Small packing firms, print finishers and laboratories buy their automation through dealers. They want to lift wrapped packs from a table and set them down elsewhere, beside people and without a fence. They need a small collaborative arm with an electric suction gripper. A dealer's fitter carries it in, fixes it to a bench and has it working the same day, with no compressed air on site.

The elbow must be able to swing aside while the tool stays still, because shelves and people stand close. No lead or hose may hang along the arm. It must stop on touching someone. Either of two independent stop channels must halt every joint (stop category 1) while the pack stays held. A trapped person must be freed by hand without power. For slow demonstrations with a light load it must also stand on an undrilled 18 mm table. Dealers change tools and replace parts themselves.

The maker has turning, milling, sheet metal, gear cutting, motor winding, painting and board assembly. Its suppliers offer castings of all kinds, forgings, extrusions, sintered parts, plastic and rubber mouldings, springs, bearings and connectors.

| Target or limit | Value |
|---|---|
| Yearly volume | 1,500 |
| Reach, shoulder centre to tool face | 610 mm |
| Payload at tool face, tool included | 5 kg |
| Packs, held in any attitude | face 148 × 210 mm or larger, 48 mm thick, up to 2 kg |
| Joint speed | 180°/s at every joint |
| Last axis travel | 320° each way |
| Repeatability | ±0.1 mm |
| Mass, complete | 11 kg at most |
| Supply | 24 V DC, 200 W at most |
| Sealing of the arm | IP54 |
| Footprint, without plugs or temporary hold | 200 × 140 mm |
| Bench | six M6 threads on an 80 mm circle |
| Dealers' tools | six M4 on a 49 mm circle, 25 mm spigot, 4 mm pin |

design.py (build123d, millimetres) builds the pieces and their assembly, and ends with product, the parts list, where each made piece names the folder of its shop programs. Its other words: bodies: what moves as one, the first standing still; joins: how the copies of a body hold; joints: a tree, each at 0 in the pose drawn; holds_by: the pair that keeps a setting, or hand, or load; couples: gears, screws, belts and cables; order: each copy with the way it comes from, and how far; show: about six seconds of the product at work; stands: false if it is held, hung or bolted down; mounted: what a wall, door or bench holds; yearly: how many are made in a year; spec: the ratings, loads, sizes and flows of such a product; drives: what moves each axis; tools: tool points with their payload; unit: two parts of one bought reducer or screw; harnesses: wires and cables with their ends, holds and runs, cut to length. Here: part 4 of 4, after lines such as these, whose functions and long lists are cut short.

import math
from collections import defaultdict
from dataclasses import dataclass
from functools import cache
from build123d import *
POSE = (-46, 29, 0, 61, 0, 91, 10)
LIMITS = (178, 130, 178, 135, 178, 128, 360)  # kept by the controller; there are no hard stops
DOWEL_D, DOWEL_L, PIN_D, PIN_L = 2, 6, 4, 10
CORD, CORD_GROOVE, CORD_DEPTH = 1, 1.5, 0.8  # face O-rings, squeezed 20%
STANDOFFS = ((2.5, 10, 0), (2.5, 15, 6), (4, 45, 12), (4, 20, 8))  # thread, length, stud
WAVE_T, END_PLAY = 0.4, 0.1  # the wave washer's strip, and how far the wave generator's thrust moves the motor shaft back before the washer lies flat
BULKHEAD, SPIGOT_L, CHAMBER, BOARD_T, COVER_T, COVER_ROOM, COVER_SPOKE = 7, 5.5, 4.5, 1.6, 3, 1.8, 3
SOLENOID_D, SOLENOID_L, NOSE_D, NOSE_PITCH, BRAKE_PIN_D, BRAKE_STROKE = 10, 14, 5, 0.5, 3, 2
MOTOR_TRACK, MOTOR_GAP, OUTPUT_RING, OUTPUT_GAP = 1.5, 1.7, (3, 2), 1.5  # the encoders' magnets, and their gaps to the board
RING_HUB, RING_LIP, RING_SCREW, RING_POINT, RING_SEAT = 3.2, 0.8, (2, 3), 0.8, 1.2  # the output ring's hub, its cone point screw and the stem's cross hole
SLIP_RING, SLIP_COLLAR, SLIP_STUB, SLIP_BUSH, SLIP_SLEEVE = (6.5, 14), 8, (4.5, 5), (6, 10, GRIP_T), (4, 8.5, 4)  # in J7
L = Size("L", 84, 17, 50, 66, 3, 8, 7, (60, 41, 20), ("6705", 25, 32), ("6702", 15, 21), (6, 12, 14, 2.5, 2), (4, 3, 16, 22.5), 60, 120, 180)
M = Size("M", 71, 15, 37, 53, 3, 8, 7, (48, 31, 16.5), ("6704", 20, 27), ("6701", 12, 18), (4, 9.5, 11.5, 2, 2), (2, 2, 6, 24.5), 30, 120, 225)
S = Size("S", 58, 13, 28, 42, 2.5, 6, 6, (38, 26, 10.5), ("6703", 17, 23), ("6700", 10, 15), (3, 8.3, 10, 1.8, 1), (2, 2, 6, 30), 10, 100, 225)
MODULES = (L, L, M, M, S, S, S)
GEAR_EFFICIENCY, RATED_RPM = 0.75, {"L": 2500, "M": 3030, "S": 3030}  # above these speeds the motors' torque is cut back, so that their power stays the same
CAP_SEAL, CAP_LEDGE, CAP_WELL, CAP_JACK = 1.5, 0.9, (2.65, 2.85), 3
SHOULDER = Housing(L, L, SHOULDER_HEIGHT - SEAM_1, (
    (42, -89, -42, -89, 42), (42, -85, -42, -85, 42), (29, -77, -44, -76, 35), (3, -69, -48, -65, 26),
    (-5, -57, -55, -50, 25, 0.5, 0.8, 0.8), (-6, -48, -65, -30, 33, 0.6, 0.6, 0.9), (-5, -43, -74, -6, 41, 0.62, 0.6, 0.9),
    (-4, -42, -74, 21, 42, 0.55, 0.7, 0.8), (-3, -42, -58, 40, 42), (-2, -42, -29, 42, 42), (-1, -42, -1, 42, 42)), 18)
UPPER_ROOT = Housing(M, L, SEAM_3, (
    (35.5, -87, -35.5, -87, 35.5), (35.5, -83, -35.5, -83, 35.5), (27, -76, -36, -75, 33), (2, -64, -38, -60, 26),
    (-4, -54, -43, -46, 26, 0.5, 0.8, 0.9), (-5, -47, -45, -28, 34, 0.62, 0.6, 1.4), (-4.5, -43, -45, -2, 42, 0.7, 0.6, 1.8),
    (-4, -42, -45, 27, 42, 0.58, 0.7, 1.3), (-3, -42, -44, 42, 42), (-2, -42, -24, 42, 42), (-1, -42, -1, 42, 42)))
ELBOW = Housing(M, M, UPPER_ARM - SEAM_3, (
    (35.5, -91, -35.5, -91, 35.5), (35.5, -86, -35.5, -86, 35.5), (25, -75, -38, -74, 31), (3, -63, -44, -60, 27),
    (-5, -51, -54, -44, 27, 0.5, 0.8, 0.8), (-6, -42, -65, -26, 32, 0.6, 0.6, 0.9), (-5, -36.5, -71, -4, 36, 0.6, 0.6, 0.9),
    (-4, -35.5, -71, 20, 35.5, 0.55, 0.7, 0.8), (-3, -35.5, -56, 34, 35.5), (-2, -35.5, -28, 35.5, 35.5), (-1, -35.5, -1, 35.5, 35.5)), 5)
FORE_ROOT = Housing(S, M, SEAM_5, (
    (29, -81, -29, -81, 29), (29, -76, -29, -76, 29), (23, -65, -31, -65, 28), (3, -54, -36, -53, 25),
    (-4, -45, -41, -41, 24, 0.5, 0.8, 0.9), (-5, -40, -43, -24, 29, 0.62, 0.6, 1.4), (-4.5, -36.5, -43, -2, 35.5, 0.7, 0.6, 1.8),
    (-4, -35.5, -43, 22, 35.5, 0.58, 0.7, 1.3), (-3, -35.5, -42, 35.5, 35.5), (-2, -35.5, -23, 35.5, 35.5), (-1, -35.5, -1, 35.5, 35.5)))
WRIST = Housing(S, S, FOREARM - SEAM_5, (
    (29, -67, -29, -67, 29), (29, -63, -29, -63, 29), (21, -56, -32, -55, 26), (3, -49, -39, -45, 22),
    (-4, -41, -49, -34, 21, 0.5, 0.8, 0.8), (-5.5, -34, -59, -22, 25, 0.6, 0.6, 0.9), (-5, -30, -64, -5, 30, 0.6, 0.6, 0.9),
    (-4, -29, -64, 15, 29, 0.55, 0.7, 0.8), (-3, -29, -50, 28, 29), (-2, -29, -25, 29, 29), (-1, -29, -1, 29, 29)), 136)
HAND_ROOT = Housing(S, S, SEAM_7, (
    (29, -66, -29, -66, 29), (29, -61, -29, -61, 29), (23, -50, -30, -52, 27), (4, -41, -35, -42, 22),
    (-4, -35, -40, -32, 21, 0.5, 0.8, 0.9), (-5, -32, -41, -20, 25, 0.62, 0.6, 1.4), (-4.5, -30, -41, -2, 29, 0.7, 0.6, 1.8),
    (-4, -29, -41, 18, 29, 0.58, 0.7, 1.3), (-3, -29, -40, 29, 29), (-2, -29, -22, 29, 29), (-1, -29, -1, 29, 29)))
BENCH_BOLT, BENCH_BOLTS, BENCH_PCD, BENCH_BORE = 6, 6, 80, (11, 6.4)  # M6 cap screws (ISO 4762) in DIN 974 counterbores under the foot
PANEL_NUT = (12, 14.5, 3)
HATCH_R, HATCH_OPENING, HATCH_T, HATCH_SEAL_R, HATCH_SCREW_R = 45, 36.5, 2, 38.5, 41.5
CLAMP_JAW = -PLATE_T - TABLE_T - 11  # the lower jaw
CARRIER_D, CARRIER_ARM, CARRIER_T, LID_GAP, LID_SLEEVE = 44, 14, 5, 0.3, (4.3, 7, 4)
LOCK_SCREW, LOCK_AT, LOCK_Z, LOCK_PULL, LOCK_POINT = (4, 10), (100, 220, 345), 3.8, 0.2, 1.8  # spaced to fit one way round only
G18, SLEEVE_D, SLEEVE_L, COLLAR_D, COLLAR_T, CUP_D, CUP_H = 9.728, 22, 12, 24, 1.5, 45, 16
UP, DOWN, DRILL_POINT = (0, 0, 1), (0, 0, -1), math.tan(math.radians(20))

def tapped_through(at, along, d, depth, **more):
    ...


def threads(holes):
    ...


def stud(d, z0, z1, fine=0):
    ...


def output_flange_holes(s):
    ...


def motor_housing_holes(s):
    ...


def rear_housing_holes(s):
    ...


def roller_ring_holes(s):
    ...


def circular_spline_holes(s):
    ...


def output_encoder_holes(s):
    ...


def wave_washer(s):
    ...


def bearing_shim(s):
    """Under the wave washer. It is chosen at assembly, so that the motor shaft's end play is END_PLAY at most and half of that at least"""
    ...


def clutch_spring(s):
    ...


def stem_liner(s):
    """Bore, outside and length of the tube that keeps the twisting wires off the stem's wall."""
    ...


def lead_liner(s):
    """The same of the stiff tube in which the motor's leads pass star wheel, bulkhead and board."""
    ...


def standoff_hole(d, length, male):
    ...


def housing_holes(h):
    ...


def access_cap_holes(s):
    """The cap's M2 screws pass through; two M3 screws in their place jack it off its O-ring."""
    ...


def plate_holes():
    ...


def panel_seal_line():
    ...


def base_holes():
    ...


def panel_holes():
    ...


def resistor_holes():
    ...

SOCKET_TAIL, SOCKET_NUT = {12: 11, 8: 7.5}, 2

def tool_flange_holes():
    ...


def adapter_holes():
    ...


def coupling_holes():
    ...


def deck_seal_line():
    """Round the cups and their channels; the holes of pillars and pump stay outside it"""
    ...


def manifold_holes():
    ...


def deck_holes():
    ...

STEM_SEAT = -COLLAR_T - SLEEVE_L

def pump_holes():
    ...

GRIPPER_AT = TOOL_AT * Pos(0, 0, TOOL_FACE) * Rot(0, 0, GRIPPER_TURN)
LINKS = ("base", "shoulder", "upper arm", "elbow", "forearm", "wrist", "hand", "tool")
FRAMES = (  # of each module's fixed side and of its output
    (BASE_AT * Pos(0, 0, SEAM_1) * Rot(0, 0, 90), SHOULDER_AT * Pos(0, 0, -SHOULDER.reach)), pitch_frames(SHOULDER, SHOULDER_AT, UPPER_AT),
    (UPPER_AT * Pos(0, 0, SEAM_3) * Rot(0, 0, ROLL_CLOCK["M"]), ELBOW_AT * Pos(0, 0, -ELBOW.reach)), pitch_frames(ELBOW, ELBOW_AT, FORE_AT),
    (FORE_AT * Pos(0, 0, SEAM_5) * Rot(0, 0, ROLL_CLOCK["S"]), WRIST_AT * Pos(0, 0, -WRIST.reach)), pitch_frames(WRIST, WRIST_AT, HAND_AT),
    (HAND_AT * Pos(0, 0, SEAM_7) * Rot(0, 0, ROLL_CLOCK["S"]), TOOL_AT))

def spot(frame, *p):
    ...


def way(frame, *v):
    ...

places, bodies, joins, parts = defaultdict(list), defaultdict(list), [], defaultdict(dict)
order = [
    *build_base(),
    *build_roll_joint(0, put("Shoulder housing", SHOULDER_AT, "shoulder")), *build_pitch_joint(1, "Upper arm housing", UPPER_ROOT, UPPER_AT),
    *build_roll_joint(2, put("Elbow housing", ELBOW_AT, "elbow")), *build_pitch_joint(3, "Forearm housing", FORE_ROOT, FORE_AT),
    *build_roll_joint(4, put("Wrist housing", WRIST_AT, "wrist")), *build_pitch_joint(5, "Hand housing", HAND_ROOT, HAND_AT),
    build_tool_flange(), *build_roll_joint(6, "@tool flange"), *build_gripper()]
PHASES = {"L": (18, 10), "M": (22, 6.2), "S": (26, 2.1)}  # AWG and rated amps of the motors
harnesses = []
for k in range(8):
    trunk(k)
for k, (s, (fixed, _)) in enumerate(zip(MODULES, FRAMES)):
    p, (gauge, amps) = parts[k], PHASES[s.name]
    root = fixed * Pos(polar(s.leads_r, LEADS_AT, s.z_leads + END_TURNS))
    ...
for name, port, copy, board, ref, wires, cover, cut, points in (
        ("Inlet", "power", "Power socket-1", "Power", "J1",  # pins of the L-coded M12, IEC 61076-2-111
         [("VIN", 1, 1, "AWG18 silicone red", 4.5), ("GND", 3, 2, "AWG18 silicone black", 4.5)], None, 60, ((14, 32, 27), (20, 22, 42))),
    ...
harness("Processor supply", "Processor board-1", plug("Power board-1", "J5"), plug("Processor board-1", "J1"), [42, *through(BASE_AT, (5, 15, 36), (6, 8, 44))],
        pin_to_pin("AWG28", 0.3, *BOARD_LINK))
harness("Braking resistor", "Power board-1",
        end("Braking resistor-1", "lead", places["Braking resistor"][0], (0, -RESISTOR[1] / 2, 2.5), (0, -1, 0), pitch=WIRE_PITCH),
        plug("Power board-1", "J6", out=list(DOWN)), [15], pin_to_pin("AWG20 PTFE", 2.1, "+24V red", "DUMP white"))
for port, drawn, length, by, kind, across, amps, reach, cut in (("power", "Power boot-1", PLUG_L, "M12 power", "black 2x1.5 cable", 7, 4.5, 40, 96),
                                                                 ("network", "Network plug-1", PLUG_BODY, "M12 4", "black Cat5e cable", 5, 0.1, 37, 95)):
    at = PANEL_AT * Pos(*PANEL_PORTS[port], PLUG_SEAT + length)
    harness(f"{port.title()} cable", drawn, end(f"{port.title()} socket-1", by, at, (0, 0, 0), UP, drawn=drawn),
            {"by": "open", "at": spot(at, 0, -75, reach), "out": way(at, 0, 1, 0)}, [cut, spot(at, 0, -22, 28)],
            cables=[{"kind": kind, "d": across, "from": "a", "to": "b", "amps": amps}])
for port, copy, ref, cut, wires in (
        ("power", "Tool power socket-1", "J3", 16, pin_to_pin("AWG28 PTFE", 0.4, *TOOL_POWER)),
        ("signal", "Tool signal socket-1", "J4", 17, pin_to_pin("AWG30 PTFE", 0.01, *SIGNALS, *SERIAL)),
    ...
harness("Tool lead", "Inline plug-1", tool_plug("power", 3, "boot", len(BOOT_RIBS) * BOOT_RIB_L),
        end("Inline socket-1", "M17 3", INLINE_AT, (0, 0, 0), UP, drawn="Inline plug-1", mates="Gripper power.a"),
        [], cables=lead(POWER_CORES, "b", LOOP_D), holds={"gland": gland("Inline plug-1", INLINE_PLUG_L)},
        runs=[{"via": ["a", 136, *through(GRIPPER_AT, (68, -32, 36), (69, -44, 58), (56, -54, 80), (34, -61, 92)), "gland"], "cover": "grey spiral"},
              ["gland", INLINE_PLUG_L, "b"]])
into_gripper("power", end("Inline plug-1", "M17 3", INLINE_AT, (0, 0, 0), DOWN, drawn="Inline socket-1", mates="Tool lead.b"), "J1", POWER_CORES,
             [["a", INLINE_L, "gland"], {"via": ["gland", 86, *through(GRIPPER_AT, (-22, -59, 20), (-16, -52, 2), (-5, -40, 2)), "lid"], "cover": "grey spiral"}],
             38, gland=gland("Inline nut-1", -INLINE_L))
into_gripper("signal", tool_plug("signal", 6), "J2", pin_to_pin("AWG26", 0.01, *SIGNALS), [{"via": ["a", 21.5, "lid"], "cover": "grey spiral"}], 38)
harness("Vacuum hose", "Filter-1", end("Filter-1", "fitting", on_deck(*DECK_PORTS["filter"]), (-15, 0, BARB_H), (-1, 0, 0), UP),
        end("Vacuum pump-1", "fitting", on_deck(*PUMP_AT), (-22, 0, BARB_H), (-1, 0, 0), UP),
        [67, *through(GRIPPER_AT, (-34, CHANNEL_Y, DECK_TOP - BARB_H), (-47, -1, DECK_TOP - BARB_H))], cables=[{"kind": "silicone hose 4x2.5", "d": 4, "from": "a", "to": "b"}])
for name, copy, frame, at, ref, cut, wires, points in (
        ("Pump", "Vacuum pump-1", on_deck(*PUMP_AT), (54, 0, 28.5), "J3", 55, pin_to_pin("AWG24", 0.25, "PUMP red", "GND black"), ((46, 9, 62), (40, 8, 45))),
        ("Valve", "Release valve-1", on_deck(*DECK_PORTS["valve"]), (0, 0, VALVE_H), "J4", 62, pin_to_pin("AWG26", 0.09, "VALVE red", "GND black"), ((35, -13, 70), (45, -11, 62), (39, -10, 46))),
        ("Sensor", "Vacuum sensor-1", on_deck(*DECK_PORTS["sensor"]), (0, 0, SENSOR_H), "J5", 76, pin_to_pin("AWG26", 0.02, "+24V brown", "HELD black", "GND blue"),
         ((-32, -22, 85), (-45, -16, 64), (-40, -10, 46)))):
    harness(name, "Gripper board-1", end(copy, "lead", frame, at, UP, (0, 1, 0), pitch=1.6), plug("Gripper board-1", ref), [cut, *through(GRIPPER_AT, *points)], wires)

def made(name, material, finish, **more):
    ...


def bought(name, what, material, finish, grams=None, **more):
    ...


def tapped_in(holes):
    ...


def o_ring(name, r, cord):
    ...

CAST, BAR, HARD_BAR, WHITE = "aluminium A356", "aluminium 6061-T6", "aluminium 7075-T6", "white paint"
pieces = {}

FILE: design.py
for s, (ring, spline, flex, cam, stator, rotor) in ((L, (132, 190, 33, 90, 277, 118)), (M, (90, 131, 25, 46, 164, 53)), (S, (51, 78, 16, 23, 65, 23))):
    n, amps = s.name, PHASES[s.name][1]
    reducer = f"strain wave reducer {2 * s.ring_r:g} mm, {s.ratio}:1, {s.torque} N m, hat type with sealed crossed roller bearing"
    motor = (f"frameless servo motor {2 * s.stator_r:g} x {s.stack}, 16 poles, 24 V, {amps} A rms a phase, {s.speed * (s.ratio + 1) / 6:.0f} rpm at most, "
             f"{s.torque / (s.ratio + 1) / GEAR_EFFICIENCY:.2f} N m up to {RATED_RPM[n]} rpm")
    for entry in (
        made(f"Output flange {n}", HARD_BAR, "aluminium", threads=tapped_in(output_flange_holes(s))),
        made(f"Motor housing {n}", BAR, "aluminium", threads=tapped_in(motor_housing_holes(s))),
        made(f"Rear housing {n}", BAR, "aluminium", threads=tapped_in(rear_housing_holes(s))),
        made(f"Rear cover {n}", BAR, "aluminium"), made(f"Motor shaft {n}", HARD_BAR, "aluminium"), made(f"Rotor spacer {n}", "phosphor bronze", "bronze"),
        made(f"Shaft seal {n}", "PTFE", "dark grey plastic", flexible=True), made(f"Seal retainer {n}", BAR, "aluminium"),
        made(f"Star wheel {n}", "spring steel", "blackened steel"), made(f"Shield {n}", "electrical steel M400-50A", "steel"),
        made(f"Drive board {n}", "FR4", "green plastic"), made(f"Band {n}", "rubber NBR", "black rubber"),
        made(f"Wire grip {n}", "rubber NBR", "black rubber"), made(f"Seam ring {n}", "acetal (POM)", "dark grey plastic"),
        made(f"Access cap {n}", "ABS", "white plastic", threads=threads(access_cap_holes(s))), made(f"Felt ring {n}", "felt", "white felt"),
        bought(f"Clutch spring {n}", "wave spring washer {1:g} x {2:g}, 1.7 high when free, {0:g} N at {3:g}".format(s.clutch_force, *clutch_spring(s)),
               "spring steel", "blackened steel", 0.5),
        bought(f"Wave washer {n}", "wave spring washer {3:g} x {4:g} x {0:g}, {1} waves, {2:g} high when free, 20 N at {5:g}".format(WAVE_T, s.waves, s.wave_free, *wave_washer(s)),
               "spring steel", "blackened steel", 0.2),
        bought(f"Bearing shim {n}", "shim ring {:g} x {:g} x {:g}, from a set in steps of 0.05".format(*bearing_shim(s)), "steel", "steel"),
        bought(f"Stem liner {n}", "thin-wall PTFE sleeving {:g} x {:.1f}, {} long".format(*stem_liner(s)), "PTFE", "white plastic"),
        bought(f"Lead liner {n}", "glass-epoxy tube {:g} x {:g}, {} long".format(*lead_liner(s)), "FR4", "green plastic"),
        bought(f"Roller ring {n}", reducer, "steel", "steel", ring, threads=tapped_in(roller_ring_holes(s))),
        bought(f"Circular spline {n}", reducer, "steel", "steel", spline, threads=threads(circular_spline_holes(s))),
        bought(f"Flexspline {n}", reducer, "steel", "blackened steel", flex), bought(f"Wave generator {n}", reducer, "steel", "steel", cam),
        bought(f"Stator {n}", motor, "steel", "copper", stator), bought(f"Rotor {n}", motor, "steel", "blackened steel", rotor),
        bought(f"Motor encoder {n}", f"encoder magnet ring {2 * (s.disc_r - MOTOR_TRACK):g} x {2 * s.disc_r:g} x {MOTOR_TRACK}, N35, 8 poles on its face, on a brass hub",
               "brass", "dark grey plastic"),
        bought(f"Output encoder {n}", f"encoder magnet ring {2 * s.stem_r:g} x {2 * s.magnet_r:g} x {OUTPUT_RING[1]}, N35, 2 poles across, on a brass hub",
               "brass", "dark grey plastic", threads=threads(output_encoder_holes(s))),
        *(bought(f"Bearing {number} {side}", f"ball bearing {number}-2RS C3", "steel", "steel")
          for number in (s.shaft_bearing, s.stem_bearing) for side in ("inner", "outer")),
        o_ring(f"Face O-ring {n}", s.o_ring_r, CORD), o_ring(f"Flange O-ring {n}", s.flange_ring_r, CORD), o_ring(f"Cap O-ring {n}", s.cap_ring_r, CAP_SEAL),
        o_ring(f"Seal O-ring {n}", s.gland_ring_r, 1.5),  # 50 Shore A: it keeps the PTFE lip on the shaft as that wears
    ):
        pieces |= entry
HOUSINGS = {"Shoulder housing": SHOULDER, "Upper arm housing": UPPER_ROOT, "Elbow housing": ELBOW,
            "Forearm housing": FORE_ROOT, "Wrist housing": WRIST, "Hand housing": HAND_ROOT}
BRAKE = f"spring-applied pin brake, tubular solenoid {SOLENOID_D} x {SOLENOID_L} with cone pole, 24 V, 0.75 W holding (48 ohm, 0.1 s pull-in), stroke {BRAKE_STROKE}, spring 0.3 N"
PANEL_THREADS, TOOL_THREADS = stud(12, 0, -SOCKET_TAIL[12]) + stud(12, SOCKET_NUT, 10), stud(8, 6, -SOCKET_TAIL[8])

for entry in (
    *(made(name, CAST, WHITE, threads=tapped_in(housing_holes(h))) for name, h in HOUSINGS.items()),
    made("Base", CAST, WHITE, threads=tapped_in(base_holes())),
    made("Mounting plate", BAR, "aluminium", threads=tapped_in(plate_holes())),
    made("Connector panel", "aluminium 5052-H32", "aluminium", threads=tapped_in(panel_holes())),
    made("Bottom cover", "aluminium 5052-H32", "aluminium"),
    made("Pump deck", "aluminium 5052-H32", "aluminium", threads=tapped_in(deck_holes())),
    o_ring("Bottom seal", HATCH_SEAL_R, CORD),
    *(bought(f"{name} seal", f"O-ring {round(line.length / math.pi) - CORD} x {CORD} NBR", "rubber NBR", "black rubber")
      for name, line in (("Panel", panel_seal_line()), ("Deck", deck_seal_line()))),
    *(made(f"{name} board", "FR4", "green plastic") for name in ("Power", "Processor", "Tool", "Gripper")),
    made("Tool flange", BAR, "aluminium", threads=tapped_in(tool_flange_holes())),
    made("Adapter", BAR, "aluminium", threads=tapped_in(adapter_holes())),
    made("Coupling", HARD_BAR, "aluminium", threads=tapped_in(coupling_holes())), made("Carrier", "aluminium 5052-H32", "aluminium"),
    bought("Lid sleeve", "spacer sleeve {:g} x {:g} x {:g}".format(*LID_SLEEVE), "steel", "zinc steel"),
    bought("Lock screw", "cone point set screw ISO 4027 M{}x{}".format(*LOCK_SCREW), "steel", "blackened steel", threads=stud(LOCK_SCREW[0], 0, LOCK_POINT - LOCK_SCREW[1])),
    made("Gripper lid", "ABS", "#eeeede plastic"), made("Gripper box", "aluminium 6063-T6", "black paint"),
    made("Manifold", BAR, "black paint", threads=tapped_in(manifold_holes())),
    # Cup stems, filter, valve and vacuum switch go in with thread sealant
    made("Cup stem", "brass C360", "brass", threads=stud(G18, STEM_SEAT + 2, STEM_SEAT - 6)),
    made("Cup sleeve", "acetal (POM)", "black plastic"), made("Suction cup", "rubber NBR", "black rubber"),
    bought("Brake solenoid", BRAKE, "steel", "zinc steel", 8, threads=stud(NOSE_D, 0, BULKHEAD, NOSE_PITCH)), bought("Brake pin", BRAKE, "steel", "steel", 1.7),
    bought("Encoder screw", "cone point set screw ISO 4027 M{}x{} A4".format(*RING_SCREW), "stainless steel 316", "steel", threads=stud(RING_SCREW[0], 0, RING_POINT - RING_SCREW[1])),
    *(bought(f"Slip ring {part}", "capsule slip ring {:g} x {:g}, 4 ways, 48 V 2 A, gold on gold, with leads".format(*SLIP_RING), "PA6", "black plastic", 0.6) for part in ("case", "rotor")),
    *(bought(f"Slip ring {part}", "rubber sleeve {:g} x {:g} x {:g}".format(*size), "rubber NBR", "black rubber") for part, size in (("bush", SLIP_BUSH), ("sleeve", SLIP_SLEEVE))),
    bought("Key 3x3x5", "parallel key DIN 6885 B 3x3, cut to 5", "steel", "steel"),
    {"Dowel": {"bought": f"ISO2338 {DOWEL_D}x{DOWEL_L}"}, "Locating pin": {"bought": f"ISO2338 {PIN_D}x{PIN_L}"}},
    {"Drive dowel": {"bought": f"ISO2338 {L.pin_d}x{L.pin_l}"}},
    {"Washer": {"bought": "ISO7089 M4"}, "Washer M3": {"bought": "ISO7089 M3"}, "Washer M2.5": {"bought": "ISO7089 M2.5"}, "Sealing washer": {"bought": "NYLON M2"}},
    # Cap screws are class 12.9, countersunk ones 10.9. All are locked: by a nylon patch where they hold ABS, else by threadlocker
    *({name: {"bought": f"{standard} {name.split()[-1]}", "finish": "blackened steel"}}
      for kind, standard in (("Cap", "ISO4762"), ("Sunk", "ISO10642"), ("Set", "ISO4026")) for name in places if name.startswith(f"{kind} screw")),
    *(bought(f"Standoff M{d}x{length}", f"hexagon standoff M{d} x {length}", "brass", "brass",
             threads=threads(standoff_hole(d, length, male)) + (stud(d, 0, -male) if male else [])) for d, length, male in STANDOFFS),
    bought("Power socket", "M12 L-coded power panel socket, 16 A, IP67", "brass", "chrome", 12, threads=PANEL_THREADS),
    bought("Network socket", "M12 D-coded Ethernet panel socket, IP67", "brass", "chrome", 12, threads=PANEL_THREADS),
    bought("Stop socket", "M12 A-coded panel socket, 12 poles, IP67", "brass", "chrome", 12, threads=PANEL_THREADS),
    bought("Panel nut", "ring nut M12x1", "brass", "chrome", threads=threads([tapped_through((0, 0, 0), UP, 12, PANEL_NUT[2])])),
    bought("Braking resistor", "flat aluminium-clad braking resistor 2.7 ohm, 400 W for 1 s, with built-in thermal fuse, on thermal paste", "aluminium", "aluminium", 25, threads=threads(resistor_holes())),
    bought("Power button", "latching push switch 12 mm, 24 V 2 A, lit blue, IP65", "steel", "chrome", 10, threads=PANEL_THREADS[:1]),
    *(bought(f"{name} plug", what, "brass", "chrome", 18, threads=threads([tapped_through((0, 0, 0), UP, 12, 7)]))
      for name, what in (("Power", "M12 power cable plug"), ("Network", "M12 D-coded cable plug"), ("Stop", "M12 bridging plug, 1 to 2 and 3 to 4"))),
    bought("Power boot", "M12 power cable plug", "PVC", "black plastic", 4),
    bought("Clamp frame", "G-clamp 50 mm", "cast iron", "#e8480f paint", 220, threads=threads([tapped_through((0, 0, CLAMP_JAW + 1), DOWN, 8, 16)])),
    bought("Clamp screw", "G-clamp 50 mm", "steel", "zinc steel", 35, threads=stud(8, CLAMP_JAW + 9, CLAMP_JAW - 18)),
    bought("Tool signal socket", "M8 panel socket, 6 poles, IP67", "brass", "chrome", 4, threads=TOOL_THREADS),
    bought("Tool power socket", "M8 panel socket, 3 poles, IP67", "brass", "chrome", 4, threads=TOOL_THREADS),
    *(bought(f"{name} button", "momentary push switch 8 mm, 24 V 0.5 A, lit, IP65", "steel", "chrome", 6, threads=stud(8, 0, -SOCKET_TAIL[8]))
      for name in ("Teach", "Replay")),
    bought("Socket nut", "lock nut M8x1 for a panel socket", "brass", "chrome", threads=threads([tapped_through((0, 0, 0), UP, 8, SOCKET_NUT)])),
    *(bought(f"Tool {port} plug", f"M8 angled cable plug, {poles} poles", "brass", "chrome", 10, threads=threads([tapped_through((0, 0, 0), UP, 8, 3.5)]))
      for port, poles in (("signal", 6), ("power", 3))),
    bought("Tool power boot", "M8 angled cable plug, 3 poles", "PVC", "dark grey plastic", 3),
    bought("Inline plug", "round inline cable connector, 3 poles", "PA6", "light grey plastic", 9),
    bought("Inline socket", "round inline cable connector, 3 poles", "PA6", "dark grey plastic", 6),
    bought("Inline nut", "round inline cable connector, 3 poles", "PA6", "white plastic", 2),
    bought("Vacuum pump", "diaphragm vacuum pump 24 V 6 W, 5 L/min, -70 kPa", "steel", "steel", 150, threads=threads(pump_holes())),
    bought("Filter", "vacuum filter M5 with check valve", "PC", "light grey plastic", 8, threads=stud(5, 0, -4.5)),
    bought("Release valve", "solenoid vent valve M5, 24 V 2 W, normally shut", "steel", "black plastic", 30, threads=stud(5, 0, -4.5)),
    bought("Vacuum sensor", "vacuum switch M5, 24 V, NPN output", "steel", "steel", 10, threads=stud(5, 0, -4.5)),
    bought("Grommet", "strain relief grommet for a 4 mm cable", "rubber", "light grey rubber"),
    bought("Ream", "ream of A5 paper", "card", "#1560d8 paint", 1090, prop=True),
):
    pieces |= entry

product = {
    "name": "Seven-axis collaborative arm with suction gripper",
    "yearly": 1500,
    "pieces": pieces,
    "bodies": dict(bodies),
    "joins": joins,
    "joints": [{"name": f"J{k + 1}{rotor}", "type": "hinge", "on": LINKS[k], "at": spot(fixed, 0, 0, 0), "axis": way(fixed, *UP), **more}
               for k, (fixed, _) in enumerate(FRAMES)
               for rotor, more in (("", {"moves": LINKS[k + 1], "range": [-LIMITS[k] - POSE[k], LIMITS[k] - POSE[k]]}), (" rotor", {"moves": f"J{k + 1} rotor"}))]
    + [{"name": f"J{k + 1} brake", "type": "slide", "on": LINKS[k], "moves": f"J{k + 1} brake", "at": spot(at, 0, 0, 0), "axis": way(at, *UP),
        "range": [0, BRAKE_STROKE], "holds_by": [parts[k]["Brake solenoid"], parts[k]["Brake pin"]]} for k, at in enumerate(places["Brake pin"])]
    + [{"name": f"J{k + 1} clutch", "type": "hinge", "on": f"J{k + 1} rotor", "moves": f"J{k + 1} clutch", "at": spot(fixed, 0, 0, 0), "axis": way(fixed, *UP),
        "holds_by": [parts[k]["Clutch spring"], parts[k]["Star wheel"]]} for k, (fixed, _) in enumerate(FRAMES)],
    # With the flexspline held, the circular spline takes one motor turn more than the reducer's nominal ratio.
    "couples": [{"follows": f"J{k + 1} rotor", "drive": f"J{k + 1}", "ratio": s.ratio + 1, "unit": True,
                 "between": [parts[k]["Wave generator"], parts[k]["Circular spline"]]} for k, s in enumerate(MODULES)],
    # The peak of twice the rated torque is an estimate. A drive's brake is the pin on the slide of the same number.
    "drives": [{"joint": f"J{k + 1}", "by": [parts[k]["Stator"], parts[k]["Rotor"]], "rated": s.torque, "peak": 2 * s.torque, "speed": s.speed, "brake": True}
               for k, s in enumerate(MODULES)],
    "tools": [{"on": "Tool flange-1", "at": spot(GRIPPER_AT, 0, 0, 0), "payload_kg": 5}],
    "harnesses": harnesses,
    "order": order,
    "show": [
        {"move": {"J2": -14, "J4": 12, "J6": 2, "J7": 60}, "seconds": 1},
        {"move": {"J1": -110, "J3": 30, "J5": -8, "J7": 200}, "seconds": 1.6},
        {"move": {"J1": -90, "J2": 9, "J3": 0, "J4": 18, "J5": 0, "J6": -28, "J7": 90}, "seconds": 1.4},
        {"move": {"J1": -40, "J2": -14, "J4": 12, "J6": 2, "J7": -170}, "seconds": 1.8},
        {"move": {"J1": 0, "J2": 0, "J4": 0, "J6": 0, "J7": 0}, "seconds": 1.2}],
    "stands": False,
    # The plate is bolted to the bench before the base goes on; the bolts' length depends on the bench, so they are the user's.
    # The table lies between plate and clamp screws. The clamps alone are for slow trials with a light load.
    "mounted": ["Mounting plate-1", "Clamp screw-1", "Clamp screw-2"],
    # IP54 is the arm's; the gripper's box is open to its pump's exhaust
    "spec": {"grams": 10100, "volts": 24, "watts": 200, "ip": 54, "mates": [["Mounting plate-1", f"PCD {BENCH_PCD}"]]},
}
